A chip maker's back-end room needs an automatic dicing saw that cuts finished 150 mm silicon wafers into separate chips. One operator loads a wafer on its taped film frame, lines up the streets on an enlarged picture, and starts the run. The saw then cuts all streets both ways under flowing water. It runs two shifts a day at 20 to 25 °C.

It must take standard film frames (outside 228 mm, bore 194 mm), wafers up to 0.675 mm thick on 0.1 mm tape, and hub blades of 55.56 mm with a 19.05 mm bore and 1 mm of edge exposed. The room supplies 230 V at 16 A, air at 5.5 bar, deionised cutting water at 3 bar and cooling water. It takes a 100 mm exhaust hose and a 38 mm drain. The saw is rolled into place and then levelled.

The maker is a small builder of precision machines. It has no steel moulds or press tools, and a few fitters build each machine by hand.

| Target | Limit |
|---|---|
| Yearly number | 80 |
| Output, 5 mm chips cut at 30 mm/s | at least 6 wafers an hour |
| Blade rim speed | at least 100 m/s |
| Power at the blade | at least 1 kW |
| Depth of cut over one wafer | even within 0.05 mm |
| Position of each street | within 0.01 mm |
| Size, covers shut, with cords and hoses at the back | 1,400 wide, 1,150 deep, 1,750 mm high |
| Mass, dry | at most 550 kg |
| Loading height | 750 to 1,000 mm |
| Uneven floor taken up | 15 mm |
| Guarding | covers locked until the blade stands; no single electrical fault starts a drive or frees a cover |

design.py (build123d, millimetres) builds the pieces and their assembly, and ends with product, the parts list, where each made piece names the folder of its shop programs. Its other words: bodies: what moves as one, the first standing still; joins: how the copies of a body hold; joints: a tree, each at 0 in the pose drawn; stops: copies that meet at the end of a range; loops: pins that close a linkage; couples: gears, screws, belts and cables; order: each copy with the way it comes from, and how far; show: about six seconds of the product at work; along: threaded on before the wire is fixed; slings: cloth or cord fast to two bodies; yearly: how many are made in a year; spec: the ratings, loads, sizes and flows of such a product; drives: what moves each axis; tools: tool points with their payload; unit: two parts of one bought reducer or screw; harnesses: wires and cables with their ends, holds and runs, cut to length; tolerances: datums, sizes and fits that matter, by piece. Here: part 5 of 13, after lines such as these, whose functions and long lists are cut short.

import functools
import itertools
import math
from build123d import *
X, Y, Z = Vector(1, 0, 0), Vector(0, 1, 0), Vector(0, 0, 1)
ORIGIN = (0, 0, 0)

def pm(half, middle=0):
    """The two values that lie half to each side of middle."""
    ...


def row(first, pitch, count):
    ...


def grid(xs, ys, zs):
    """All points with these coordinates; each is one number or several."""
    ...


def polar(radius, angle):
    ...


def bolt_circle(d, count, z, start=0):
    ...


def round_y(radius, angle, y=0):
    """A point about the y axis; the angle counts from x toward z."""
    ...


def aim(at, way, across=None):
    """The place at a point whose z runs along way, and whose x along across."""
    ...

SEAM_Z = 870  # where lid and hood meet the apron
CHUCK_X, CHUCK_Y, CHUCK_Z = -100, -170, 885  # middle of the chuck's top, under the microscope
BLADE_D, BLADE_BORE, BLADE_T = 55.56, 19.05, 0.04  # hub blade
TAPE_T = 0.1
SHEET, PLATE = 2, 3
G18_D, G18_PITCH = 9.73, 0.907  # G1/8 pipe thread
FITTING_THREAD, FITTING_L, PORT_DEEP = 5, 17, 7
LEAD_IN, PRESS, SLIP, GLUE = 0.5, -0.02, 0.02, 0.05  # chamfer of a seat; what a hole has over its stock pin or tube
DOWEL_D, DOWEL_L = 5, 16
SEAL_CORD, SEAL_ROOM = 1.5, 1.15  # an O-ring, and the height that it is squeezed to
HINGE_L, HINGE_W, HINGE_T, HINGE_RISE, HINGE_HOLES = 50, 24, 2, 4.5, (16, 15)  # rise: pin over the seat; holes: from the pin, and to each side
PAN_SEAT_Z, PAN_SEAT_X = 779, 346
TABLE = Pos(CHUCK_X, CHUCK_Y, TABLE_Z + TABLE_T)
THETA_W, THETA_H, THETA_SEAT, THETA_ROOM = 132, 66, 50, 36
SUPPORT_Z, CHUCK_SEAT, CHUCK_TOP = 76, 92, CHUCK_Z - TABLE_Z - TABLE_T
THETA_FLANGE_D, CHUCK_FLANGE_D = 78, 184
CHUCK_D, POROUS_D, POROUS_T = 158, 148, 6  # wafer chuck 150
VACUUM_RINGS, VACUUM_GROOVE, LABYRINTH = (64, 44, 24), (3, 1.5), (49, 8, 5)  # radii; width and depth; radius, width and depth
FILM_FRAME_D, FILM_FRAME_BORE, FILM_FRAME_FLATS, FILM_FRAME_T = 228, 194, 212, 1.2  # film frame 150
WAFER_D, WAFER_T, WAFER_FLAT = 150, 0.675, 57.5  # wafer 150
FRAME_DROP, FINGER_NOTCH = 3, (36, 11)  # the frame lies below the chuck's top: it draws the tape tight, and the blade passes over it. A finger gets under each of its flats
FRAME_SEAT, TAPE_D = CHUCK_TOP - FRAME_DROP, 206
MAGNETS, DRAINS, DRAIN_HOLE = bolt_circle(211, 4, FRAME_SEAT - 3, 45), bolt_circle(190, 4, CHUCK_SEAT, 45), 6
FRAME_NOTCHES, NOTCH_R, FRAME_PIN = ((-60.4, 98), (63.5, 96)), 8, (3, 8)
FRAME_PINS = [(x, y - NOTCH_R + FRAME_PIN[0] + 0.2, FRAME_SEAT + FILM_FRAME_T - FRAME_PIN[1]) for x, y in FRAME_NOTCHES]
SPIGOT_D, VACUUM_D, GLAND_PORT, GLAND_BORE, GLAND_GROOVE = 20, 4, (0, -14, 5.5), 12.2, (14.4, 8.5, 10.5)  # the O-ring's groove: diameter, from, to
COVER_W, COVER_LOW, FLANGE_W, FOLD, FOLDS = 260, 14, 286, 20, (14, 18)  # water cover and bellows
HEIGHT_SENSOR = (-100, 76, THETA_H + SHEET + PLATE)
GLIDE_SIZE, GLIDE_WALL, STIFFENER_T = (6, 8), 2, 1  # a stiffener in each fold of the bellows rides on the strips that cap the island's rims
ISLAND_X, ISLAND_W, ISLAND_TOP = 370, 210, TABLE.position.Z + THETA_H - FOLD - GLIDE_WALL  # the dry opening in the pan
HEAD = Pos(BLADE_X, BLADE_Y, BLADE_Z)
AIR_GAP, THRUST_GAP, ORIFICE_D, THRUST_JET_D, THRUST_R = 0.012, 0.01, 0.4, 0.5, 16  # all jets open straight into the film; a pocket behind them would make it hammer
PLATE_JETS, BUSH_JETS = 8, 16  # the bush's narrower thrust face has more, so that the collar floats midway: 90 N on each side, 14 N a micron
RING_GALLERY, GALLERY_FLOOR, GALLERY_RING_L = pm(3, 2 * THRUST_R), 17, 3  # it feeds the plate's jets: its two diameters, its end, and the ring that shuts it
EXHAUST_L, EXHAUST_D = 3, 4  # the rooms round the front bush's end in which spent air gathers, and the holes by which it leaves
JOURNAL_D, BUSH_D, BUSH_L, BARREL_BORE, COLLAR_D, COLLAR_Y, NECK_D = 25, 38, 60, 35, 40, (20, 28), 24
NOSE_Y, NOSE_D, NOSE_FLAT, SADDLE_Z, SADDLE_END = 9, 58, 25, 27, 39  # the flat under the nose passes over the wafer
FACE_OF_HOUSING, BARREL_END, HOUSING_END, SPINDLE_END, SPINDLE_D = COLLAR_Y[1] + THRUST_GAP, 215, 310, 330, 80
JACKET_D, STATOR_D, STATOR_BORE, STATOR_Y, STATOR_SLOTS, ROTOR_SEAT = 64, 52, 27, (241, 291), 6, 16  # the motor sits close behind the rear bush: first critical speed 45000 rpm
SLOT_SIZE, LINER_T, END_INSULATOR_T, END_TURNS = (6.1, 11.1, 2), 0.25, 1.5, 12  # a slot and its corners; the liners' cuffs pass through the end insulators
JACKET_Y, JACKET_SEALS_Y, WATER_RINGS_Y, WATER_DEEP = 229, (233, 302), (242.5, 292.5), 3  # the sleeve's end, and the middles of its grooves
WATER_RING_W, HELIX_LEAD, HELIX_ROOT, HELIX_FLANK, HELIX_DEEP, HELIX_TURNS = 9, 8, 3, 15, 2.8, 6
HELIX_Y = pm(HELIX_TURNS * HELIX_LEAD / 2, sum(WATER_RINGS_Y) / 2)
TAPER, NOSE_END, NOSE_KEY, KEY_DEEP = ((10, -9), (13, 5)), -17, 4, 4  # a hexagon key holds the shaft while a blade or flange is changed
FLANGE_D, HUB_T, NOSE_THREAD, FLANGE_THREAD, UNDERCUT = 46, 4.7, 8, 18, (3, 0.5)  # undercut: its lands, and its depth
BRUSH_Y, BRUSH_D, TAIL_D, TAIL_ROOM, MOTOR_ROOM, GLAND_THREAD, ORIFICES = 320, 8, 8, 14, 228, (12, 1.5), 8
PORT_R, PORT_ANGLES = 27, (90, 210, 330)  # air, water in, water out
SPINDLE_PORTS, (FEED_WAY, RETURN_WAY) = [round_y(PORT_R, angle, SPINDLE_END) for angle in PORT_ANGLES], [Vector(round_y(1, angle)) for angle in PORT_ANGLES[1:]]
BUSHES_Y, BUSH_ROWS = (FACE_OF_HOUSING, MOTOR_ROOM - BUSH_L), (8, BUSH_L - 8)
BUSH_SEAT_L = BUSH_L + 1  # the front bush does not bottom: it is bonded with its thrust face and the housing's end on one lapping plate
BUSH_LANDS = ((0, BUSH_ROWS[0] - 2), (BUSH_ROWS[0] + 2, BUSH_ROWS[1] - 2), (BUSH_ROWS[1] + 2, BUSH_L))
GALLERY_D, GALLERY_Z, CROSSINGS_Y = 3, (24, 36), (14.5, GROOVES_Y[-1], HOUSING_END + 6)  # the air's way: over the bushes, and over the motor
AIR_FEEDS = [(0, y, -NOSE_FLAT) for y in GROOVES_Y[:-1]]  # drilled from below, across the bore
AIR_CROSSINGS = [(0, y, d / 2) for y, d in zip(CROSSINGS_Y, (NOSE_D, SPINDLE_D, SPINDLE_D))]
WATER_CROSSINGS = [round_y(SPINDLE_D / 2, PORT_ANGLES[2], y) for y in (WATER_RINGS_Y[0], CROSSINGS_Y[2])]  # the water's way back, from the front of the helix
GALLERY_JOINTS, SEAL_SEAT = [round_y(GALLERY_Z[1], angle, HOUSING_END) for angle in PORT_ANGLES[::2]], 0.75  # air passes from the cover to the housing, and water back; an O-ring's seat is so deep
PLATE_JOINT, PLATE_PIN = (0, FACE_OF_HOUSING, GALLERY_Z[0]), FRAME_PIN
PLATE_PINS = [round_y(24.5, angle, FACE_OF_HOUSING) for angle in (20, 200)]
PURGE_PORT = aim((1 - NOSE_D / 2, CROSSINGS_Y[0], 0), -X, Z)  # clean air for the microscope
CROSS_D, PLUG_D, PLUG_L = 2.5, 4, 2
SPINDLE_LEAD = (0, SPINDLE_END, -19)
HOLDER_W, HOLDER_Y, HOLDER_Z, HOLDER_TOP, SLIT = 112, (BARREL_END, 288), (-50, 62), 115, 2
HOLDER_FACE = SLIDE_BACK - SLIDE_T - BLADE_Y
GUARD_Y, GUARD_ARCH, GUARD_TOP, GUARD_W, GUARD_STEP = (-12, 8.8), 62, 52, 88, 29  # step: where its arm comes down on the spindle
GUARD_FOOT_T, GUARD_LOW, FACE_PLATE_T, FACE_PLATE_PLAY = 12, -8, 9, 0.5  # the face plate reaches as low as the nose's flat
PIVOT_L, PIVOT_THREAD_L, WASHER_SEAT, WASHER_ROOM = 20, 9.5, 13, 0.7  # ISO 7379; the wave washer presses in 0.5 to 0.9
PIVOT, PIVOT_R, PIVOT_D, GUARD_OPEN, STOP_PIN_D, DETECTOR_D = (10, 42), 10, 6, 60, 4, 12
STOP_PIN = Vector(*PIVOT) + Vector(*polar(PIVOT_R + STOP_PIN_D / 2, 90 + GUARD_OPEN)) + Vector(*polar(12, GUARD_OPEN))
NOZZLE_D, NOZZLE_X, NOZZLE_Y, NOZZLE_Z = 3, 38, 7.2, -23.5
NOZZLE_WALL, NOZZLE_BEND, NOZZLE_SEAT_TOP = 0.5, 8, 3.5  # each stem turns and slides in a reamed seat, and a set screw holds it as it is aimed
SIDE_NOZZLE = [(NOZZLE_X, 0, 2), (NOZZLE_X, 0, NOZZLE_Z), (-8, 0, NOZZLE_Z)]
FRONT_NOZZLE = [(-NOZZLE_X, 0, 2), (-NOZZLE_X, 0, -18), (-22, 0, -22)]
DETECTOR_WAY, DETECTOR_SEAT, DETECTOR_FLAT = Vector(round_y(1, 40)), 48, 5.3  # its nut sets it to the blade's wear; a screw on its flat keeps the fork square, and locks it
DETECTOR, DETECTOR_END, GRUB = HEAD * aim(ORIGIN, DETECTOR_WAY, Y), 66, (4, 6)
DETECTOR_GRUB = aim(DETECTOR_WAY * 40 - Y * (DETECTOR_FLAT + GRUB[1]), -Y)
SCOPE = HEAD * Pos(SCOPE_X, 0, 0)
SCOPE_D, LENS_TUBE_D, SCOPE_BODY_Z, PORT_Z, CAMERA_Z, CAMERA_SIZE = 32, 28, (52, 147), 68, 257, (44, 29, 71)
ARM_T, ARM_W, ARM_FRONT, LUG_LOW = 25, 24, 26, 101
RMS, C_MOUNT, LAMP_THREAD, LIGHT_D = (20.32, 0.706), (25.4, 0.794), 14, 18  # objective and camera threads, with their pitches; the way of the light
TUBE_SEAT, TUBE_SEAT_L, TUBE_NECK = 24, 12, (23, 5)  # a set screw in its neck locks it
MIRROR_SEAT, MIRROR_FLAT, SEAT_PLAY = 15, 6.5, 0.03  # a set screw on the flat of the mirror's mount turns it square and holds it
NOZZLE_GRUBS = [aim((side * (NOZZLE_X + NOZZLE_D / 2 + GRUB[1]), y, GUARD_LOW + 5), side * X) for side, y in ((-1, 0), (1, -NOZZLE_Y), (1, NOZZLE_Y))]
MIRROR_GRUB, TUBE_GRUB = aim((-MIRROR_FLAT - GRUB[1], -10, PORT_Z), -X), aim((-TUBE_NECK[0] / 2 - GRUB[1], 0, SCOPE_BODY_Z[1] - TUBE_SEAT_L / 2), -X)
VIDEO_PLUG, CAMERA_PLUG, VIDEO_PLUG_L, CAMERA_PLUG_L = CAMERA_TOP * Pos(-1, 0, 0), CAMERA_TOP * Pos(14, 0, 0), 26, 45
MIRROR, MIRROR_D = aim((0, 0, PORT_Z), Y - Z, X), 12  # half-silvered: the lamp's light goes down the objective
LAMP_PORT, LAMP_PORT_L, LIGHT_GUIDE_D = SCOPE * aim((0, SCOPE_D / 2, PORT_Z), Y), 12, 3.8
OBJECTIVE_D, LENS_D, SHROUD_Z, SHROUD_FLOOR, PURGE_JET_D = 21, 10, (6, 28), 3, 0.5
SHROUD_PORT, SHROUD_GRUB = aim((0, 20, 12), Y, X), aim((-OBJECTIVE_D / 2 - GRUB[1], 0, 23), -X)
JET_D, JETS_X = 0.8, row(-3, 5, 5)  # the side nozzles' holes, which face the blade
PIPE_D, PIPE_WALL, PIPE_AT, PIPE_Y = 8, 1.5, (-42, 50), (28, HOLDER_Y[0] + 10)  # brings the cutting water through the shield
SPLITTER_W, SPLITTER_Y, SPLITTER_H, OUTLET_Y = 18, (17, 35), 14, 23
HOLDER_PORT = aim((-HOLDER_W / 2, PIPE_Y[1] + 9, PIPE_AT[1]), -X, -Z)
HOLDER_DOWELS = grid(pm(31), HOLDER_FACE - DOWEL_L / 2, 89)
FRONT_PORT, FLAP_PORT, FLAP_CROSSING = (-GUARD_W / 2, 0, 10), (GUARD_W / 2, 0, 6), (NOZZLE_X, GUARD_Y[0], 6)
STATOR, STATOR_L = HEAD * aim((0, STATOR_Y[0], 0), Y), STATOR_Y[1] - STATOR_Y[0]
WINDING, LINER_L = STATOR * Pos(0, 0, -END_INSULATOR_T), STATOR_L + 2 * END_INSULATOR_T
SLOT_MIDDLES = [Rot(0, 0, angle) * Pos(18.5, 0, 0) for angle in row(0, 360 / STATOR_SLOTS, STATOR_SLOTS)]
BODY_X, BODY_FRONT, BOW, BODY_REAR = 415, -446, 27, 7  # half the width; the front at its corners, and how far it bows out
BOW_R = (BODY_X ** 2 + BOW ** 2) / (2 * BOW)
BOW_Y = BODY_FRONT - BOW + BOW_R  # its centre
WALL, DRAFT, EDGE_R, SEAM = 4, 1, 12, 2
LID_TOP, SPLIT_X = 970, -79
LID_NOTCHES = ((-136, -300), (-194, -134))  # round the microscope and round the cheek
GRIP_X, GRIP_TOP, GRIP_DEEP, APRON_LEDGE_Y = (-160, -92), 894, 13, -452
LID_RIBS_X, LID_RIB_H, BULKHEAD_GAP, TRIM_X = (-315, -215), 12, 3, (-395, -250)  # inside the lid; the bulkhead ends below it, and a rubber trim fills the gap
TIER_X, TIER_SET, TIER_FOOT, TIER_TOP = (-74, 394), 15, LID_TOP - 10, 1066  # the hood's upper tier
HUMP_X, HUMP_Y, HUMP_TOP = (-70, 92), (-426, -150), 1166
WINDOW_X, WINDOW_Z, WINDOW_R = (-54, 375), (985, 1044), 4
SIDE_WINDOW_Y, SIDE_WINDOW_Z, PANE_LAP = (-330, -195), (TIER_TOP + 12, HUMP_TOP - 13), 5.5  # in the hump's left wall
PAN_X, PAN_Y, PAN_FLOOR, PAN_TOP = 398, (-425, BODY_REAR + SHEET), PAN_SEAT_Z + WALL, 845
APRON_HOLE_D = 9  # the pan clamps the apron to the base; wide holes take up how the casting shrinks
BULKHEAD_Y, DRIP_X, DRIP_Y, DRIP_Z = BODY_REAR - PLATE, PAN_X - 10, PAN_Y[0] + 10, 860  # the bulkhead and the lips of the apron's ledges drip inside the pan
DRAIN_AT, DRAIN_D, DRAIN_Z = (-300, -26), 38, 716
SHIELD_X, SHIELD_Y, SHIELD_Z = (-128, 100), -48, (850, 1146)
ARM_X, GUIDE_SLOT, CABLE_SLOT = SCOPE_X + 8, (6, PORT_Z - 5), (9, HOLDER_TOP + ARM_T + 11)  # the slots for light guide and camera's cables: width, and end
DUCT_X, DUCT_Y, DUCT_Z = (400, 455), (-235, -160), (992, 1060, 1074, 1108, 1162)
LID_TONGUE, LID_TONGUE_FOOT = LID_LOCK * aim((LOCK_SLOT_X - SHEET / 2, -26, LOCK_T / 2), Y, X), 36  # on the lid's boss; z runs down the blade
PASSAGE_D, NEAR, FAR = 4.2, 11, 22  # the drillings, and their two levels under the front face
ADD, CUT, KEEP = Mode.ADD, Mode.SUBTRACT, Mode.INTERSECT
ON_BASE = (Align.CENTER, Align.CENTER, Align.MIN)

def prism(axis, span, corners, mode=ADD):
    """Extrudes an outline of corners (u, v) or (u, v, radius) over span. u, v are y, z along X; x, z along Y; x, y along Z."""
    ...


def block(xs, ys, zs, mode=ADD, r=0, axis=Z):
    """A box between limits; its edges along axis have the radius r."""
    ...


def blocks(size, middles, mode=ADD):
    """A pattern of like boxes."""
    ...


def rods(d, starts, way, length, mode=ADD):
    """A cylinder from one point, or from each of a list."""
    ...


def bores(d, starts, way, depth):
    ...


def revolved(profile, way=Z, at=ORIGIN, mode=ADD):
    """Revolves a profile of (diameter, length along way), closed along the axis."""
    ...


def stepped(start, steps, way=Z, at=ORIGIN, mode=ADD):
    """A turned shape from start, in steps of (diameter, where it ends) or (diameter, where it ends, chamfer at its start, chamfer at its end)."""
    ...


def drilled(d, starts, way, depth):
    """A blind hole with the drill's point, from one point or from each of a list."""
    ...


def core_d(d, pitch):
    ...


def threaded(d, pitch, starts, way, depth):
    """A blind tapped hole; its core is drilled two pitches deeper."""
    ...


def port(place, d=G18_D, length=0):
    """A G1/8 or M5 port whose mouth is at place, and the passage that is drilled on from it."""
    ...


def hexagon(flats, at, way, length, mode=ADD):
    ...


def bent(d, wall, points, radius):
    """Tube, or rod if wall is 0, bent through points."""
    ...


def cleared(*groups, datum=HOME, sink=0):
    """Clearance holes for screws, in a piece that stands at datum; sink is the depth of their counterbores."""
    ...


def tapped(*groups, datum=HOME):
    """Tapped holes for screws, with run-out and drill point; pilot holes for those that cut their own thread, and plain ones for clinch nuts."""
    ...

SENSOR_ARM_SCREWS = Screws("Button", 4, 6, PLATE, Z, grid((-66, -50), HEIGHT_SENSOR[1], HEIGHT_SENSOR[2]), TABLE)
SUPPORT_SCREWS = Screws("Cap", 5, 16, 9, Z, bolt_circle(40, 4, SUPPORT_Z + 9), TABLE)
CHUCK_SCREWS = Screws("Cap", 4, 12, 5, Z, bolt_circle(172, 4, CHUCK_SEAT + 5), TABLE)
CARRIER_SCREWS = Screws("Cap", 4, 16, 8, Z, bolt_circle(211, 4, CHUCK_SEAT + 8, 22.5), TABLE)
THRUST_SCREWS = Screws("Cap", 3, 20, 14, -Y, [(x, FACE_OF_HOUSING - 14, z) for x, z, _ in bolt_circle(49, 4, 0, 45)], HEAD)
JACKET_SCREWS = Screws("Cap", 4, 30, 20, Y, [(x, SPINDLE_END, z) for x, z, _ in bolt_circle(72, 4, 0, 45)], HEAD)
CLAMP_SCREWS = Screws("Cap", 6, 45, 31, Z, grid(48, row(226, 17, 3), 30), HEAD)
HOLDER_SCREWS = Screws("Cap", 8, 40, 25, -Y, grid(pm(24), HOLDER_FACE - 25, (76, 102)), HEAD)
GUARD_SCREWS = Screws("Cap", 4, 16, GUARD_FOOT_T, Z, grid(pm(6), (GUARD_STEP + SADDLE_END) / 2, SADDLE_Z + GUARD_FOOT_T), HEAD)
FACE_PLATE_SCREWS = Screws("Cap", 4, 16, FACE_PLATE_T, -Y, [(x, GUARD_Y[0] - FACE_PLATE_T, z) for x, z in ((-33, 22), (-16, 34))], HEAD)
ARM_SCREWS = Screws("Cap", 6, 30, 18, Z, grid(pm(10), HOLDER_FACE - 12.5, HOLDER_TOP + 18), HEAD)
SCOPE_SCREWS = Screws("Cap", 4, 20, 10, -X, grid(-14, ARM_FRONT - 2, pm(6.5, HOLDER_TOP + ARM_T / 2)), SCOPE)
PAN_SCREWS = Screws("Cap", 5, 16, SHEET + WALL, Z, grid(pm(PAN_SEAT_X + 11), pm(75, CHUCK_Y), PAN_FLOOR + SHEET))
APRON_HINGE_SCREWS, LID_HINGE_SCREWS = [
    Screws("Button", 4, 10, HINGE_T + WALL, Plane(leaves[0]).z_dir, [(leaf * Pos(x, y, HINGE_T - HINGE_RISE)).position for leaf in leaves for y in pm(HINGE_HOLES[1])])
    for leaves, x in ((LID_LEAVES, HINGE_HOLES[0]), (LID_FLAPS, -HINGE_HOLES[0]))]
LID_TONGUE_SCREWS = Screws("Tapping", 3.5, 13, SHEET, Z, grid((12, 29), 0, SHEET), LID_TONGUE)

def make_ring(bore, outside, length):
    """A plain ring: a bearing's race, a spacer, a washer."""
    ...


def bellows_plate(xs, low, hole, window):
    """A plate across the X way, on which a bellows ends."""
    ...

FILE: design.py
def make_bellows(length, folds):
    with BuildPart() as bellows:
        for inset, mode in ((0, ADD), (2, CUT)):
            pleats = [(x, inset + (FOLD - 2) * (k % 2)) for k, x in enumerate(row(PLATE, (length - 2 * PLATE) / (2 * folds), 2 * folds + 1))]
            with BuildPart(mode=mode):
                prism(Z, (COVER_LOW, THETA_H), [*[(x, dent - COVER_W / 2) for x, dent in pleats], *[(x, COVER_W / 2 - dent) for x, dent in pleats[::-1]]])
                prism(Y, pm(COVER_W), [(PLATE, 0), (length - PLATE, 0), *[(x, THETA_H - dent) for x, dent in pleats[::-1]]], KEEP)
        with BuildPart():
            blocks((STIFFENER_T, COVER_W - 3, THETA_H - COVER_LOW - 1.5), [(x, 0, (THETA_H + COVER_LOW - 1.5) / 2) for x, _ in pleats[2:-1:2]])
            block((0, length), pm(COVER_W / 2 - FOLD), (0, THETA_H - FOLD), CUT)
        for x in (0, length - PLATE):
            bellows_plate((x, x + PLATE), COVER_LOW, 4.5, True)
    return bellows.part


def make_labyrinth_ring():
    return make_ring(96, 100, 11)


def make_sensor_arm():
    x, y, z = HEIGHT_SENSOR
    with BuildPart() as arm:
        block((x - 8, -42), pm(8, y), (z - PLATE, z), r=4)
        bores(5, HEIGHT_SENSOR, -Z, PLATE)
        cleared(SENSOR_ARM_SCREWS, datum=TABLE)
    return arm.part


def make_height_sensor():
    top = CHUCK_TOP - HEIGHT_SENSOR[2]
    with BuildPart() as sensor:
        stepped(-PLATE, [(5, 0), (14, top - 8), (8, top - 3), (11, top)])
    return sensor.part


def make_chuck_support():
    radius, wide, deep = LABYRINTH
    with BuildPart() as support:
        revolved([(118, SUPPORT_Z), (124, SUPPORT_Z + 6), (FILM_FRAME_D, SUPPORT_Z + 6), (FILM_FRAME_D, CHUCK_SEAT)])
        with BuildSketch(Plane.XY.offset(SUPPORT_Z)):  # the labyrinth ring stands in this groove
            Circle(radius + wide / 2)
            Circle(radius - wide / 2, mode=CUT)
        extrude(amount=deep, mode=CUT)
        stepped(SUPPORT_Z, [(SPIGOT_D + 4, SUPPORT_Z + SEAL_ROOM), (SPIGOT_D, SUPPORT_Z + 4.5), (VACUUM_D, CHUCK_SEAT - 3.5),
                            (SPIGOT_D, CHUCK_SEAT - SEAL_ROOM), (SPIGOT_D + 4, CHUCK_SEAT)], mode=CUT)  # an O-ring lies round each spigot
        bores(DRAIN_HOLE, DRAINS, -Z, 12)
        cleared(SUPPORT_SCREWS, datum=TABLE, sink=8)
        tapped(CHUCK_SCREWS, CARRIER_SCREWS, datum=TABLE)
    return support.part


def make_chuck_body():
    bed, (wide, deep) = CHUCK_TOP - POROUS_T, VACUUM_GROOVE
    with BuildPart() as body:
        stepped(CHUCK_SEAT - 3, [(SPIGOT_D - 0.02, CHUCK_SEAT, LEAD_IN, 0), (CHUCK_FLANGE_D, CHUCK_SEAT + 5), (CHUCK_D, CHUCK_TOP)])
        stepped(CHUCK_SEAT - 3, [(VACUUM_D, bed), (POROUS_D + 0.1, CHUCK_TOP)], mode=CUT)
        with BuildSketch(Plane.XY.offset(bed)):  # grooves spread the vacuum under the plate
            for radius in VACUUM_RINGS:
                Circle(radius + wide / 2)
                Circle(radius - wide / 2, mode=CUT)
            for turn in (0, 90):
                SlotCenterToCenter(2 * VACUUM_RINGS[0] - 2, wide, rotation=turn)
        extrude(amount=-deep, mode=CUT)
        cleared(CHUCK_SCREWS, datum=TABLE)
    return body.part


def make_porous_plate():
    """Alumina with 40% open pores of 20 microns. Its top and the body's rim are one lapped face."""
    with BuildPart() as plate:
        stepped(-POROUS_T, [(POROUS_D, 0)])
    return plate.part


def make_frame_carrier():
    with BuildPart() as carrier:
        rods(FILM_FRAME_D, (0, 0, CHUCK_SEAT), Z, FRAME_SEAT - CHUCK_SEAT)
        bores(FILM_FRAME_BORE, (0, 0, CHUCK_SEAT), Z, CHUCK_TOP)
        with Locations((0, 0, FRAME_SEAT - FINGER_NOTCH[1])), PolarLocations(FILM_FRAME_FLATS / 2, 4):
            Box(FINGER_NOTCH[0], *FINGER_NOTCH, align=ON_BASE, mode=CUT)
        bores(10.1, MAGNETS, Z, 3)
        bores(FRAME_PIN[0] + PRESS, [(x, y, CHUCK_SEAT) for x, y, _ in FRAME_PINS], Z, CHUCK_TOP)
        cleared(CARRIER_SCREWS, datum=TABLE, sink=8)
    return carrier.part


def make_disc(d, thick):
    with BuildPart() as disc:
        rods(d, ORIGIN, Z, thick)
    return disc.part


def make_tape():
    """Flat on the chuck, and drawn down over its edge to the frame."""
    under = [(0, 0), (CHUCK_D, 0), (FILM_FRAME_BORE, -FRAME_DROP), (TAPE_D, -FRAME_DROP)]
    with BuildPart() as tape:
        revolved([*under, *[(d, z + TAPE_T) for d, z in under[::-1]]])
    return tape.part


def make_film_frame():
    with BuildPart() as frame:
        with BuildSketch():
            Circle(FILM_FRAME_D / 2)
            Rectangle(FILM_FRAME_FLATS, FILM_FRAME_FLATS, mode=KEEP)
            Circle(FILM_FRAME_BORE / 2, mode=CUT)
            with Locations(*FRAME_NOTCHES):
                RegularPolygon(NOTCH_R, 3, rotation=-90, mode=CUT)
        extrude(amount=FILM_FRAME_T)
    return frame.part


def make_wafer():
    flat = math.sqrt(WAFER_D ** 2 - WAFER_FLAT ** 2) / 2
    with BuildPart() as wafer:
        rods(WAFER_D, ORIGIN, Z, WAFER_T)
        block(pm(WAFER_D), (-WAFER_D, -flat), (0, WAFER_T), CUT)
    return wafer.part


# ======== Spindle, guard and microscope
def nose_flat():
    block(pm(NOSE_D), (0, BARREL_END), (-NOSE_D, -NOSE_FLAT), CUT)


def plugged(starts, way, depth):
    """Cross drillings, each with the seat for its plug."""
    drilled(CROSS_D, starts, way, depth)
    drilled(PLUG_D, starts, way, PLUG_L + 0.3)


def make_gallery_plug():
    with BuildPart() as plug:
        stepped(0, [(PLUG_D + 0.03, PLUG_L, 0, 0.3)])
    return plug.part


def make_spindle_housing():
    with BuildPart() as housing:
        stepped(FACE_OF_HOUSING, [(NOSE_D, BARREL_END), (SPINDLE_D - 0.02, HOUSING_END, LEAD_IN, 0)], Y)
        stepped(FACE_OF_HOUSING, [(COLLAR_D + 1, FACE_OF_HOUSING + EXHAUST_L), (BUSH_D, FACE_OF_HOUSING + BUSH_SEAT_L), (BARREL_BORE, BUSHES_Y[1]), (BUSH_D, MOTOR_ROOM),
                                  (JACKET_D, HOUSING_END, 0, LEAD_IN)], Y, mode=CUT)
        nose_flat()
        block(pm(NOSE_D), (0, SADDLE_END), (SADDLE_Z, NOSE_D), CUT)  # the guard's seat
        bores(GALLERY_D, (0, 0, GALLERY_Z[0]), Y, CROSSINGS_Y[1] + 2)
        for at, y in zip(GALLERY_JOINTS, (CROSSINGS_Y[1], WATER_RINGS_Y[0])):
            stepped(0, [(6, SEAL_SEAT), (GALLERY_D, HOUSING_END - y + 2)], -Y, at, CUT)
        plugged(AIR_CROSSINGS[1:2], -Z, (SPINDLE_D - BUSH_D) / 2 + 1)
        plugged(WATER_CROSSINGS[:1], -RETURN_WAY, (SPINDLE_D - JACKET_D) / 2 + 1)
        drilled(PLATE_PIN[0] + PRESS, PLATE_PINS, Y, PLATE_PIN[1] / 2 + 1.5)
        plugged(AIR_FEEDS, Z, NOSE_FLAT + GALLERY_Z[0])
        bores(5, (0, (BUSHES_Y[0] + BARREL_END) / 2, 0), -Z, NOSE_D)  # spent air leaves here
        tapped(THRUST_SCREWS, JACKET_SCREWS, GUARD_SCREWS, datum=HEAD)
    return housing.part


def make_air_bush():
    """Air enters by the two grooves and their rows of orifices. Both bushes are bonded into the housing on one ground mandrel, so that they keep their size and lie in line."""
    d, (front, middle, rear) = BUSH_D - 2 * SLIP, BUSH_LANDS
    with BuildPart() as bush:
        stepped(0, [(d, front[1], LEAD_IN, 0), (30, middle[0]), (d, middle[1]), (30, rear[0]), (d, rear[1], 0, LEAD_IN)])
        bores(JOURNAL_D, ORIGIN, Z, BUSH_L)
        for angle in row(0, 360 / ORIFICES, ORIFICES // 2):
            bores(ORIFICE_D, grid(*polar(-20, angle), BUSH_ROWS), Vector(*polar(1, angle)), 40)
    return bush.part


def make_thrust_bush():
    """The front bush. Its end lies flush with the housing's, and is the rear thrust face, whose jets get air from the first groove."""
    with BuildPart() as bush:
        add(make_air_bush())
        bores(JOURNAL_D + 1, ORIGIN, Z, EXHAUST_L)
        bores(1.5, (-BUSH_D, 0, EXHAUST_L - 1), X, 2 * BUSH_D)  # they vent the corner between journal and thrust face
        bores(THRUST_JET_D, bolt_circle(2 * THRUST_R, BUSH_JETS, 0, 180 / BUSH_JETS), Z, BUSH_ROWS[0])
    return bush.part


def make_spindle_shaft():
    neck = NECK_D - 0.04
    with BuildPart() as shaft:
        stepped(NOSE_END, [(NOSE_THREAD, -11, LEAD_IN, 0), (NOSE_THREAD - 1.4, TAPER[0][1])], Y)
        revolved([*TAPER, (TAPER[1][0], 7)], Y)
        stepped(7, [(neck, COLLAR_Y[0]), (COLLAR_D, COLLAR_Y[1]), (JOURNAL_D - 2 * AIR_GAP, MOTOR_ROOM), (neck, STATOR_Y[0]),
                    (ROTOR_SEAT - SLIP, STATOR_Y[1], 0, LEAD_IN), (TAIL_D, BRUSH_Y + 4, 0, LEAD_IN)], Y)
        bores(NOSE_KEY, Y * NOSE_END, Y, KEY_DEEP + 1)
        hexagon(NOSE_KEY, Y * NOSE_END, Y, KEY_DEEP, CUT)
    return shaft.part


def make_thrust_plate():
    with BuildPart() as plate:
        stepped(NOSE_Y, [(NOSE_D, FACE_OF_HOUSING)], Y)
        stepped(NOSE_Y, [(NECK_D + 0.1, COLLAR_Y[0] - THRUST_GAP), (COLLAR_D + 1, FACE_OF_HOUSING)], Y, mode=CUT)
        nose_flat()
        block((-NOSE_D, PURGE_PORT.position.X), (0, FACE_OF_HOUSING), pm(NOSE_D), CUT)
        stepped(0, [(5, SEAL_SEAT), (GALLERY_D, FACE_OF_HOUSING - CROSSINGS_Y[0] + 2)], -Y, PLATE_JOINT, CUT)
        plugged(AIR_CROSSINGS[:1], -Z, NOSE_D / 2 - THRUST_R)
        with Locations(aim(Y * NOSE_Y, Y)):
            add(make_ring(*RING_GALLERY, GALLERY_FLOOR - NOSE_Y), mode=CUT)
        bores(THRUST_JET_D, [round_y(THRUST_R, angle, GALLERY_FLOOR) for angle in row(180 / PLATE_JETS, 360 / PLATE_JETS, PLATE_JETS)], Y, COLLAR_Y[0])
        port(PURGE_PORT, 5)
        drilled(CROSS_D, PURGE_PORT.position, X, -PURGE_PORT.position.X - THRUST_R)
        bores(EXHAUST_D, (0, sum(COLLAR_Y) / 2, 0), X, NOSE_D)  # spent air leaves the collar's rim
        drilled(PLATE_PIN[0] + SLIP, PLATE_PINS, -Y, PLATE_PIN[1] / 2 + 1.5)
        cleared(THRUST_SCREWS, datum=HEAD, sink=6)
    return plate.part


def make_gallery_ring():
    return make_ring(RING_GALLERY[0] + 2 * GLUE, RING_GALLERY[1] - 2 * GLUE, GALLERY_RING_L)


def make_spindle_rotor():
    return make_ring(ROTOR_SEAT, STATOR_BORE - 2.5, STATOR_Y[1] - STATOR_Y[0])


def stator_slots(inset, length, mode):
    deep, wide, corner = SLOT_SIZE
    with BuildSketch() as slots:
        with Locations(*SLOT_MIDDLES):
            RectangleRounded(deep - 2 * inset, wide - 2 * inset, corner - inset)
    extrude(slots.sketch, amount=length, mode=mode)


def stator_section(outside, length):
    with BuildPart() as stack:
        add(make_ring(STATOR_BORE, outside, length))
        stator_slots(0, length, CUT)
        with PolarLocations(STATOR_BORE / 2, STATOR_SLOTS):
            Box(6, 2, length, align=ON_BASE, mode=CUT)
    return stack.part


def make_stator_core():
    return stator_section(STATOR_D - 0.04, STATOR_L)


def make_end_insulator():
    """It keeps the end turns off the core's face and edges, and leaves the rim bare for the jacket's shoulder."""
    return stator_section(STATOR_D - 3.5, END_INSULATOR_T)


def make_slot_liner():
    """Aramid paper. Its edges are lapped under the slot's mouth once the wire is in; the lap is not drawn"""
    deep, wide, corner = SLOT_SIZE
    with BuildPart() as liner:
        with BuildSketch():
            RectangleRounded(deep, wide, corner)
            offset(amount=-LINER_T, mode=CUT)
        extrude(amount=LINER_L)
    return liner.part


def make_stator_winding():
    overhang = END_TURNS - END_INSULATOR_T
    with BuildPart() as winding:
        stator_slots(LINER_T, LINER_L, ADD)
        with Locations((0, 0, -overhang), (0, 0, LINER_L)):
            add(make_ring(STATOR_BORE + 3, STATOR_D - 5, overhang))
    return winding.part


def jacket_blank():
    d = JACKET_D - 0.04
    grooves = sorted([*[(pm(1, y), d - 2.4) for y in JACKET_SEALS_Y], *[(pm(WATER_RING_W / 2, y), d - 2 * WATER_DEEP) for y in WATER_RINGS_Y]])
    with BuildPart() as blank:
        stepped(JACKET_Y, [(d, HOUSING_END, LEAD_IN, 0), (SPINDLE_D - 0.2, SPINDLE_END)], Y)
        for (start, end), floor in grooves:
            with Locations(aim(Y * start, Y)):
                add(make_ring(floor, SPINDLE_D, end - start), mode=CUT)
        stepped(JACKET_Y, [(STATOR_D, STATOR_Y[1], LEAD_IN, 0), (STATOR_D - 3, HOUSING_END), (TAIL_ROOM, BRUSH_Y + 7)], Y, mode=CUT)
    return blank.part


def make_water_jacket():
    """The spindle's rear cover. The stator sits in its sleeve. Water runs forward in the helix round it at 2 m/s, which sweeps the air out, and comes back through the housing's wall."""
    root, over = (JACKET_D - 0.04) / 2 - HELIX_DEEP, JACKET_D / 2 + 0.3
    with BuildPart() as turn:
        with BuildSketch(Plane.XZ):
            Polygon(*[(r, side * (HELIX_ROOT / 2 + (r - root) * math.tan(math.radians(HELIX_FLANK)))) for r, side in ((root, -1), (over, -1), (over, 1), (root, 1))], align=None)
        sweep(path=Edge.make_helix(HELIX_LEAD, HELIX_LEAD, root), is_frenet=True)
    with BuildPart() as jacket:
        add(jacket_blank())
        for y in row(HELIX_Y[0], HELIX_LEAD, HELIX_TURNS):
            with Locations(aim(Y * y, Y, Z)):
                add(turn.part, mode=CUT)
        bores(BRUSH_D, (-SPINDLE_D / 2, BRUSH_Y, 0), X, SPINDLE_D)
        bores(EXHAUST_D, (0, SPINDLE_END, EXHAUST_D), -Y, 5)  # the rear journal's spent air passes the motor, and takes the brushes' dust out
        threaded(G18_D, G18_PITCH, SPINDLE_PORTS, -Y, PORT_DEEP)
        bores(GALLERY_D, SPINDLE_PORTS[::2], -Y, SPINDLE_END - CROSSINGS_Y[2] + 2)
        plugged(AIR_CROSSINGS[2:], -Z, SPINDLE_D / 2 - PORT_R)
        plugged(WATER_CROSSINGS[1:], -RETURN_WAY, SPINDLE_D / 2 - PORT_R)
        drilled(CROSS_D - 0.1, GALLERY_JOINTS, Y, 8)
        bores(GALLERY_D, SPINDLE_PORTS[1], -Y, SPINDLE_END - WATER_RINGS_Y[1] - 0.5)
        bores(CROSS_D, FEED_WAY * PORT_R + Y * (WATER_RINGS_Y[1] + 2.5), FEED_WAY, 5)
        stepped(0, [(GLAND_THREAD[0], 9), (core_d(*GLAND_THREAD), SPINDLE_END - HOUSING_END)], -Y, SPINDLE_LEAD, CUT)
        cleared(JACKET_SCREWS, datum=HEAD)
    return jacket.part


def make_spindle_gland():
    with BuildPart() as gland:
        stepped(-6, [(12, 0), (13, 14), (10, 17)])
        hexagon(14, ORIGIN, Z, 4)
        bores(7, (0, 0, -6), Z, 23)
    return gland.part


def make_brush():
    """A cartridge with its sprung carbon, which bears on the shaft."""
    with BuildPart() as brush:
        stepped(TAIL_D / 2, [(4, 12), (8, 39)])
        block(pm(0.6), pm(5), (37, 39), CUT)
    return brush.part


def make_blade_flange():
    with BuildPart() as flange:  # blade spindle 19.05
        stepped(-11, [(FLANGE_THREAD, -6, LEAD_IN, 0), (FLANGE_THREAD - 1.4, 0.2 - HUB_T), (BLADE_BORE - 0.01, 0), (FLANGE_D, 5)], Y)
        revolved([(TAPER[0][0], -11), *TAPER], Y, mode=CUT)
        with BuildSketch(Plane.XZ):  # the undercut leaves a narrow land at rim and seat
            Circle(FLANGE_D / 2 - UNDERCUT[0])
            Circle(BLADE_BORE / 2 + UNDERCUT[0], mode=CUT)
        extrude(amount=-UNDERCUT[1], mode=CUT)
    return flange.part


def make_blade():
    with BuildPart() as blade:
        revolved([(30, -HUB_T), (42, -2), (BLADE_D - 2, -0.4), (BLADE_D - 2, -BLADE_T), (BLADE_D, -BLADE_T), (BLADE_D, 0)], Y)
        bores(BLADE_BORE, ORIGIN, -Y, HUB_T)
    return blade.part


def make_blade_nut():
    with BuildPart() as nut:
        add(make_ring(FLANGE_THREAD, 30, 6))
        bores(2.5, grid(pm(12), 0, 6), -Z, 3)  # for the two-pin wrench
    return nut.part


def make_spindle_holder():
    with BuildPart() as holder:
        prism(Y, HOLDER_Y, [(-HOLDER_W / 2, HOLDER_Z[1]), (-HOLDER_W / 2, HOLDER_Z[0], 20), (HOLDER_W / 2, HOLDER_Z[0], 20), (HOLDER_W / 2, HOLDER_Z[1])])
        block(pm(38), (HOLDER_FACE - 25, HOLDER_FACE), (HOLDER_Z[1], HOLDER_TOP))
        stepped(HOLDER_Y[0], [(SPINDLE_D, HOLDER_Y[1], LEAD_IN, 0)], Y, mode=CUT)
        stepped(HOLDER_Y[0], [(PIPE_D + GLUE, PIPE_Y[1]), (PIPE_D - 2 * PIPE_WALL, HOLDER_PORT.position.Y + 3)], Y, (PIPE_AT[0], 0, PIPE_AT[1]), CUT)
        port(HOLDER_PORT, length=HOLDER_W / 2 + PIPE_AT[0])
        drilled(DOWEL_D + SLIP, [Vector(at) + Y * DOWEL_L for at in HOLDER_DOWELS], -Y, DOWEL_L + 2)
        block((0, HOLDER_W), HOLDER_Y, pm(SLIT / 2), CUT)
        cleared(CLAMP_SCREWS, datum=HEAD, sink=45)
        cleared(HOLDER_SCREWS, datum=HEAD)
        tapped(CLAMP_SCREWS, ARM_SCREWS, datum=HEAD)
    return holder.part


def nozzle_seat(grub, top):
    out, (_, y, z) = Plane(grub).z_dir, grub.position
    stepped(GUARD_LOW, [(NOZZLE_D + SLIP, NOZZLE_SEAT_TOP), (NOZZLE_D - 1, top)], Z, (out.X * NOZZLE_X, y, 0), CUT)
    bores(GRUB[0], (out.X * (NOZZLE_X + NOZZLE_WALL), y, z), out, GUARD_W / 2 - NOZZLE_X)


def make_fixed_guard():
    left, back, heel = -GUARD_W / 2, (NOSE_Y, NOSE_Y + 10), SADDLE_END - 0.5
    with BuildPart() as guard:
        prism(Y, (GUARD_Y[0], NOSE_Y), [(left, GUARD_LOW), (0, GUARD_LOW), (0, PIVOT[1]), (-22, PIVOT[1]), (left, 22)])
        prism(Y, back, [(-14, 31), (22, 31), (22, GUARD_TOP, 6), (10, GUARD_TOP + 13, 3), (0, GUARD_TOP + 13, 3), (-14, PIVOT[1])])
        prism(X, pm(12), [(back[1], 31), (GUARD_STEP, 31), (GUARD_STEP, SADDLE_Z), (heel, SADDLE_Z), (heel, SADDLE_Z + GUARD_FOOT_T), (back[1], SADDLE_Z + GUARD_FOOT_T)])
        bores(GUARD_ARCH, (0, GUARD_Y[0], 0), Y, 40)
        nozzle_seat(NOZZLE_GRUBS[0], FRONT_PORT[2])
        port(aim(FRONT_PORT, -X), 5)
        bores(5, (PIVOT[0], NOSE_Y, PIVOT[1]), Y, 10)
        bores(STOP_PIN_D + PRESS, (STOP_PIN.X, NOSE_Y, STOP_PIN.Y), Y, 10)
        cleared(GUARD_SCREWS, datum=HEAD)
        tapped(FACE_PLATE_SCREWS, datum=HEAD)
    return guard.part

def make_guard_flap():
    right, (out, _, up) = GUARD_W / 2, DETECTOR_WAY
    with BuildPart() as flap:
        prism(Y, GUARD_Y, [(0, GUARD_LOW), (right, GUARD_LOW), (right, (DETECTOR_SEAT - right * out) / up), ((DETECTOR_SEAT - GUARD_TOP * up) / out, GUARD_TOP), (0, GUARD_TOP, PIVOT_R)])
        block((10, 25), GUARD_Y, (44, GUARD_TOP))  # the tail, which meets the stop pin
        block((32, right), pm(-GUARD_Y[0]), (GUARD_LOW, 14))
        bores(GUARD_ARCH, (0, GUARD_Y[0], 0), Y, 40)
        stepped(GUARD_Y[0], [(WASHER_SEAT, NOSE_Y - PIVOT_L + WASHER_ROOM), (PIVOT_D, NOSE_Y)], Y, (PIVOT[0], 0, PIVOT[1]), CUT)
        port(aim(FLAP_PORT, X), 5)
        plugged([FLAP_CROSSING], Y, NOZZLE_Y - GUARD_Y[0] + 1.3)  # it parts the water between the two nozzles
        for grub in NOZZLE_GRUBS[1:]:
            nozzle_seat(grub, FLAP_PORT[2])
        bores(DETECTOR_D + 0.1, ORIGIN, DETECTOR_WAY, 70)
        bores(GRUB[0], DETECTOR_GRUB.position - Y, Y, 2 * GRUB[1])
    return flap.part


def make_face_plate():
    """Covers the blade's face and nuts; its cheek shuts the guard's end toward the microscope. It comes off for a blade change."""
    left, seat, low = -GUARD_W / 2, GUARD_Y[0], -NOSE_FLAT
    with BuildPart() as plate:
        prism(Y, (seat - FACE_PLATE_T, seat), [(left, low), (36, low, 4), (36, 14, 6), (-12, PIVOT[1], 6), (-22, PIVOT[1]), (left, 22)])
        block((left, left + PLATE), GUARD_Y, (low, GUARD_LOW - FACE_PLATE_PLAY))
        block((-2, GUARD_W), (seat - FACE_PLATE_PLAY, seat), pm(GUARD_TOP), CUT)  # the flap swings clear
        bores(30, (0, seat, 0), -Y, seat - NOSE_END + 1.5)  # the shaft's nose and its nut run in here
        cleared(FACE_PLATE_SCREWS, datum=HEAD)
    return plate.part


def make_guard_pivot():
    """Shoulder screw; its shoulder seats on z = 0."""
    with BuildPart() as pivot:
        stepped(-PIVOT_THREAD_L, [(5, 0), (PIVOT_D - 0.04, PIVOT_L), (10, PIVOT_L + 4.5)])
        hexagon(3, (0, 0, PIVOT_L + 4.5), -Z, 2.5, CUT)
    return pivot.part


def make_side_nozzle():
    """It lies before the blade and sprays to the rear; a pin shuts its tip."""
    with BuildPart() as nozzle:
        bent(NOZZLE_D, NOZZLE_WALL, SIDE_NOZZLE, NOZZLE_BEND)
        bores(JET_D, grid(JETS_X, 0, NOZZLE_Z), Y, NOZZLE_D)
    return nozzle.part


def make_rear_nozzle():
    with BuildPart() as nozzle:
        mirror(make_side_nozzle(), Plane.XZ)
    return nozzle.part


def make_front_nozzle():
    with BuildPart() as nozzle:
        bent(NOZZLE_D, NOZZLE_WALL, FRONT_NOZZLE, NOZZLE_BEND)
    return nozzle.part


def make_water_pipe():
    return make_ring(PIPE_D - 2 * PIPE_WALL, PIPE_D, PIPE_Y[1] - PIPE_Y[0])


def make_water_splitter():
    """Sits on the pipe's end, and feeds the front nozzle and the flap."""
    with BuildPart() as splitter:
        block(pm(SPLITTER_W / 2), SPLITTER_Y, pm(SPLITTER_H / 2))
        bores(5, (-SPLITTER_W / 2, OUTLET_Y, 0), X, SPLITTER_W)
        stepped(OUTLET_Y, [(PASSAGE_D, PIPE_Y[0]), (PIPE_D + GLUE, SPLITTER_Y[1])], Y, mode=CUT)
    return splitter.part


def make_breakage_detector():
    """A light fork that straddles the blade's rim; z runs out from the spindle's axis."""
    with BuildPart() as detector:
        stepped(25.5, [(11, 32), (DETECTOR_D, 58), (16, 62), (5, DETECTOR_END)])
        bores(3.5, Z * DETECTOR_END, -Z, 5)  # its M5 socket
        block(pm(2.5), pm(8), (25, 31), CUT)
        block((-DETECTOR_D, -DETECTOR_FLAT), pm(8), (34, 46), CUT)
    return detector.part


def make_scope_arm():
    left, right = pm(ARM_W / 2, ARM_X)
    with BuildPart() as arm:
        prism(Z, (HOLDER_TOP, HOLDER_TOP + ARM_T), [(left, 17), (right, 17), (right, HOLDER_FACE - 25, 12), (24, HOLDER_FACE - 25), (24, HOLDER_FACE - 1), (left, HOLDER_FACE - 1, 10)])
        cleared(ARM_SCREWS, datum=HEAD, sink=8)
        tapped(SCOPE_SCREWS, datum=HEAD)
    return arm.part


def make_scope_body():
    """The objective screws in below and the lamp port behind; the lens tube plugs in above and the beam splitter in front."""
    (low, top), half = SCOPE_BODY_Z, SCOPE_D / 2
    with BuildPart() as body:
        prism(Z, SCOPE_BODY_Z, [(-half, -half, 8), (half, -half, 8), (half, half, 8), (-half, half)])
        block((-14, -4), (0, ARM_FRONT + 5), (LUG_LOW, top))
        stepped(low, [(RMS[0], low + 6), (core_d(*RMS), low + 8), (LIGHT_D, top - TUBE_SEAT_L - 1), (TUBE_SEAT, top)], mode=CUT)
        bores(LAMP_THREAD, (0, half, PORT_Z), -Y, half)
        bores(MIRROR_SEAT, (0, -half, PORT_Z), Y, half)
        bores(GRUB[0], [(-half, grub.position.Y, grub.position.Z) for grub in (MIRROR_GRUB, TUBE_GRUB)], X, half - 4)
        cleared(SCOPE_SCREWS, datum=SCOPE)
    return body.part


def make_lens_tube():
    top = SCOPE_BODY_Z[1]
    spigot, neck = TUBE_SEAT - SEAT_PLAY, pm(TUBE_NECK[1] / 2, TUBE_GRUB.position.Z)
    with BuildPart() as tube:
        stepped(top - TUBE_SEAT_L, [(spigot, neck[0], LEAD_IN, 0), (TUBE_NECK[0], neck[1]), (spigot, top), (27, top + 19), (LENS_TUBE_D, 236), (31, 242), (29, 246),
                                    (SCOPE_D, CAMERA_Z), (24.3, CAMERA_Z + 1.2), (C_MOUNT[0], CAMERA_Z + 4, 0, LEAD_IN)])
        bores(LIGHT_D, ORIGIN, Z, 2 * CAMERA_Z)
    return tube.part


def make_objective():
    low = SCOPE_BODY_Z[0]
    with BuildPart() as objective:
        revolved([(14, low - 40), (OBJECTIVE_D, low - 34), (OBJECTIVE_D, low - 4), (24, low - 4), (24, low), (RMS[0], low), (RMS[0], low + 4.5)])
        bores(LENS_D, (0, 0, low - 40), Z, 1)
    return objective.part


def make_lens_shroud():
    """One jet fills it with air, which leaves by the opening under the lens and keeps the spray out; the other blows the water off the wafer."""
    half, (low, top), inlet = SCOPE_D / 2, SHROUD_Z, SHROUD_PORT.position
    with BuildPart() as shroud:
        block(pm(half), (-half, inlet.Y), SHROUD_Z, r=8)
        stepped(low, [(LENS_D, low + SHROUD_FLOOR), (OBJECTIVE_D + 0.1, top)], mode=CUT)
        port(SHROUD_PORT, 5)
        bores(PURGE_JET_D, inlet, -Y, half)
        bores(PURGE_JET_D, inlet - Y * PORT_DEEP, -Z, half)
        bores(GRUB[0], SHROUD_GRUB.position, X, half)
    return shroud.part


def make_beam_splitter():
    """A cap whose stem holds the mirror in the way of the light."""
    face = SCOPE_D / 2
    with BuildPart() as splitter:
        stepped(-MIRROR_D / 2 + 1, [(MIRROR_D, face - 9), (MIRROR_SEAT - SEAT_PLAY, face, LEAD_IN, 0), (18, face + 6), (24, face + 20, 0, 1.5)], -Y, MIRROR.position)
        block((-face, -MIRROR_FLAT), (3 - face, 0), pm(face, PORT_Z), CUT)
        split(bisect_by=Plane(MIRROR), keep=Keep.BOTTOM)
        bores(MIRROR_D - 5, MIRROR.position - Z * MIRROR_D, Z, 2 * MIRROR_D)
    return splitter.part


def make_lamp_port():
    """The light guide's socket, with a condenser inside; it seats on z = 0."""
    with BuildPart() as port:
        stepped(-6, [(LAMP_THREAD, 0, LEAD_IN, 0), (12, LAMP_PORT_L, 0, LEAD_IN)])
        hexagon(17, ORIGIN, Z, 5)
        stepped(-6, [(10, 4), (3.2, LAMP_PORT_L)], mode=CUT)
    return port.part


def make_camera():
    wide, deep, high = CAMERA_SIZE
    with BuildPart() as camera:
        block(pm(wide / 2), pm(deep / 2), (0, high))
        fillet(camera.edges(), 2.5)
        bores(C_MOUNT[0], ORIGIN, Z, 6)
    return camera.part


def make_video_plug():
    with BuildPart() as plug:
        stepped(0, [(10, 6), (14, 19), (8, VIDEO_PLUG_L)])
    return plug.part


def make_camera_plug():
    with BuildPart() as plug:
        revolved([(14, 0), (14, 20), (12, 20), (12, 36), (7, CAMERA_PLUG_L)])
    return plug.part


# ======== Wet room and upper covers
def bowed_block(xs, setback, z0, z1, inset, edge_r):
    """A solid with the body's bowed front. It narrows from z0 to z1, where its edges are round, and runs out past the rear."""
    left, right, rear = xs[0] + inset, xs[1] - inset, BODY_REAR + 40
    front = [(x, BOW_Y - math.sqrt((BOW_R - setback - inset) ** 2 - x * x)) for x in (left, (left + right) / 2, right)]
    with BuildPart() as form:
        with BuildSketch():
            with BuildLine():
                ThreePointArc(*front)
                Polyline(front[2], (right, rear), (left, rear), front[0])
            make_face()
            fillet(vertices().sort_by(Axis.Y)[:2], edge_r + 3 - inset)
        extrude(amount=abs(z1 - z0) - inset, taper=DRAFT)
        fillet([edge for edge in form.edges().group_by(Axis.Z)[-1] if edge.center().Y < 0], edge_r - inset)
    return Pos(0, 0, z0) * (form.part if z1 > z0 else form.part.mirror(Plane.XY))


def body_form(z1, inset):
    return bowed_block(pm(BODY_X), 0, SEAM_Z, z1, inset, EDGE_R)


def funnel(drop, rear):
    """The room over the apron's ledges, which fall from its rim to their lips."""
    side, front, rim, lip = BODY_X - WALL, BODY_FRONT - BOW + WALL, SEAM_Z - SEAM / 2 - drop, DRIP_Z - drop
    with BuildPart() as room:
        prism(Y, (front, rear), [(-side, SEAM_Z), (-side, rim), (-DRIP_X, lip), (DRIP_X, lip), (side, rim), (side, SEAM_Z)])
        prism(X, pm(side), [(front, SEAM_Z), (front, rim), (DRIP_Y, lip), (rear, lip), (rear, SEAM_Z)], KEEP)
    return room.part


def make_apron():
    """Its ledges lead what runs down lid, hood and window into the pan."""
    rear = BULKHEAD_Y - 0.5
    with BuildPart() as ledges:
        add(funnel(WALL, rear))
        block(pm(BODY_X), (-500, DRIP_Y), (DRIP_Z - WALL, SEAM_Z))  # the front one is level underneath, so that its core draws to the rear
        add(funnel(0, rear - WALL), mode=CUT)
        block((GRIP_X[0] - WALL, GRIP_X[1] + WALL), (-500, APRON_LEDGE_Y), (SEAM_Z - SEAM / 2 - WALL, SEAM_Z))  # level under the lid's grip
        block(pm(DRIP_X), (DRIP_Y, BODY_REAR), (PAN_TOP, SEAM_Z), CUT)
    with BuildPart() as core:
        add(body_form(PAN_SEAT_Z, WALL))
        add(ledges.part, mode=CUT)
    with BuildPart() as apron:
        add(body_form(PAN_SEAT_Z, 0))
        add(core.part, mode=CUT)
        block(pm(500), (-500, BODY_REAR), (0, SEAM_Z - SEAM / 2), KEEP)
        block(pm(PAN_SEAT_X), pm(ISLAND_W / 2 + 2, CHUCK_Y), pm(10, PAN_SEAT_Z), CUT, r=8)
        block(pm(DRAIN_D / 2 + 4, DRAIN_AT[0]), (DRAIN_AT[1] - DRAIN_D / 2 - 4, BODY_REAR + DRAIN_D), pm(10, PAN_SEAT_Z), CUT, r=DRAIN_D / 2)  # the pan slides in from the rear
        bores(APRON_HOLE_D, [place.position for place in PAN_SCREWS.places], -Z, PAN_SCREWS.grip)
        cleared(APRON_HINGE_SCREWS)
    return apron.part


def lid_form(inset):
    face = BODY_FRONT - BOW + 2
    with BuildPart() as form:
        add(body_form(LID_TOP, inset))
        block((GRIP_X[0] - inset, GRIP_X[1] + inset), (face - 20, face + GRIP_DEEP + inset), (SEAM_Z - 20, GRIP_TOP + inset), CUT, r=6 + inset, axis=Y)
    return form.part


def make_lid():
    (x1, y1), (x2, y2) = LID_NOTCHES
    edge, ceiling = SPLIT_X - SEAM, LID_TOP - WALL
    heel, toe = [(LID_TONGUE * Pos(x, 0, 0)).position for x in (2 * SHEET, LID_TONGUE_FOOT)]
    with BuildPart() as core:
        add(lid_form(WALL))
        for x in LID_RIBS_X:
            prism(Y, (-500, -20), [(x - 1.5, ceiling), (x - 1, ceiling - LID_RIB_H), (x + 1, ceiling - LID_RIB_H), (x + 1.5, ceiling)], CUT)
        prism(Y, pm(WALL + 0.5, heel.Y), [(heel.X + 1, ceiling), (heel.X, heel.Z), (toe.X, toe.Z), (toe.X - 1, ceiling)], CUT)  # the boss for the lock's tongue
    with BuildPart() as lid:
        add(lid_form(0))
        add(core.part, mode=CUT)
        prism(Z, (SEAM_Z + SEAM / 2, 1000), [(-500, -500), (edge, -500), (edge, y1), (x1, y1, 4), (x1, y2), (x2, y2, 4), (x2, BODY_REAR), (-500, BODY_REAR)], KEEP)
        cleared(LID_HINGE_SCREWS)
        tapped(LID_TONGUE_SCREWS)
    return lid.part


def make_nut_plate():
    with BuildPart() as plate:
        block(pm(7), pm(HINGE_L / 2), (-PLATE, 0), r=3)
        bores(4, grid(0, pm(HINGE_HOLES[1]), 0), -Z, PLATE)
    return plate.part


def make_lid_seal():
    """It lies on the apron's rim, as far as the grip; the shut lid rests on it."""
    with BuildPart() as seal:
        with Locations((0, 0, -SEAM / 2)):
            add(body_form(LID_TOP, 1))
            add(body_form(LID_TOP, WALL), mode=CUT)
        block((-500, GRIP_X[0] - WALL), (-500, BODY_REAR), pm(SEAM / 2, SEAM_Z), KEEP)
    return seal.part


def make_drip_strip():
    """Under the lip of the apron's front ledge, so that no water creeps back over the pan's rim."""
    with BuildPart() as strip:
        block(pm(DRIP_X), (DRIP_Y - 3, DRIP_Y), (DRIP_Z - WALL - 6, DRIP_Z - WALL))
    return strip.part


def make_edge_trim():
    top = LID_TOP - WALL
    with BuildPart() as trim:
        block(TRIM_X, (BULKHEAD_Y - 1.5, BODY_REAR + 1.5), (top - 10, top), r=1, axis=X)
        block(TRIM_X, (BULKHEAD_Y, BODY_REAR), (top - 10, top - BULKHEAD_GAP), CUT)
    return trim.part


def tier_form(inset):
    return bowed_block(TIER_X, TIER_SET, TIER_FOOT, TIER_TOP, inset, 8)


def hood_form(inset):
    with BuildPart() as form:
        with BuildSketch(Plane.XY.offset(TIER_TOP - 20)):
            with Locations((sum(HUMP_X) / 2, sum(HUMP_Y) / 2)):
                RectangleRounded(HUMP_X[1] - HUMP_X[0] - 2 * inset, HUMP_Y[1] - HUMP_Y[0] - 2 * inset, 10 - inset)
        extrude(amount=HUMP_TOP - TIER_TOP + 20 - inset, taper=DRAFT)
        fillet(form.edges().group_by(Axis.Z)[-1], 7 - inset)
        add(tier_form(inset))
        add(body_form(LID_TOP, inset))
    return form.part


def make_hood():
    edge, rear = SPLIT_X + SEAM, HUMP_Y[1]
    with BuildPart() as hood:
        add(hood_form(0))
        add(hood_form(WALL), mode=CUT)
        prism(Z, (SEAM_Z + SEAM / 2, 1200), [(edge, -500), (500, -500), (500, BODY_REAR), (SHIELD_X[1] + 2, BODY_REAR), (SHIELD_X[1] + 2, SHIELD_Y - 2, 3), (edge, SHIELD_Y - 2)], KEEP)
        block((HUMP_X[0] + 12, HUMP_X[1] - 12), (rear - 10, 0), (TIER_TOP - 10, SHIELD_Z[1] + 4), CUT, r=4, axis=Y)  # the visor reaches in here
        block(pm(8, HUMP_X[0] + 2), SIDE_WINDOW_Y, SIDE_WINDOW_Z, CUT, r=5, axis=X)
        block(WINDOW_X, (-500, -415), WINDOW_Z, CUT, r=WINDOW_R, axis=Y)
        block(pm(10, TIER_X[1]), (DUCT_Y[0] + 4, DUCT_Y[1] - 4), (DUCT_Z[0] + 8, TIER_TOP - 14), CUT, r=4, axis=X)  # mist leaves here
    return hood.part


def make_window():
    with BuildPart() as window:
        add(tier_form(WALL - PLATE))
        add(tier_form(WALL), mode=CUT)
        block((WINDOW_X[0] + GLUE, WINDOW_X[1] - GLUE), (-500, -415), (WINDOW_Z[0] + GLUE, WINDOW_Z[1] - GLUE), KEEP, r=WINDOW_R, axis=Y)
    return window.part


def make_side_pane():
    """Bonded behind the hump's side window, so that a shard presses it onto its seat."""
    with BuildPart() as pane:
        block((0, PLATE), *[(low - PANE_LAP, high + PANE_LAP) for low, high in (SIDE_WINDOW_Y, SIDE_WINDOW_Z)], r=8, axis=X)
    return pane.part
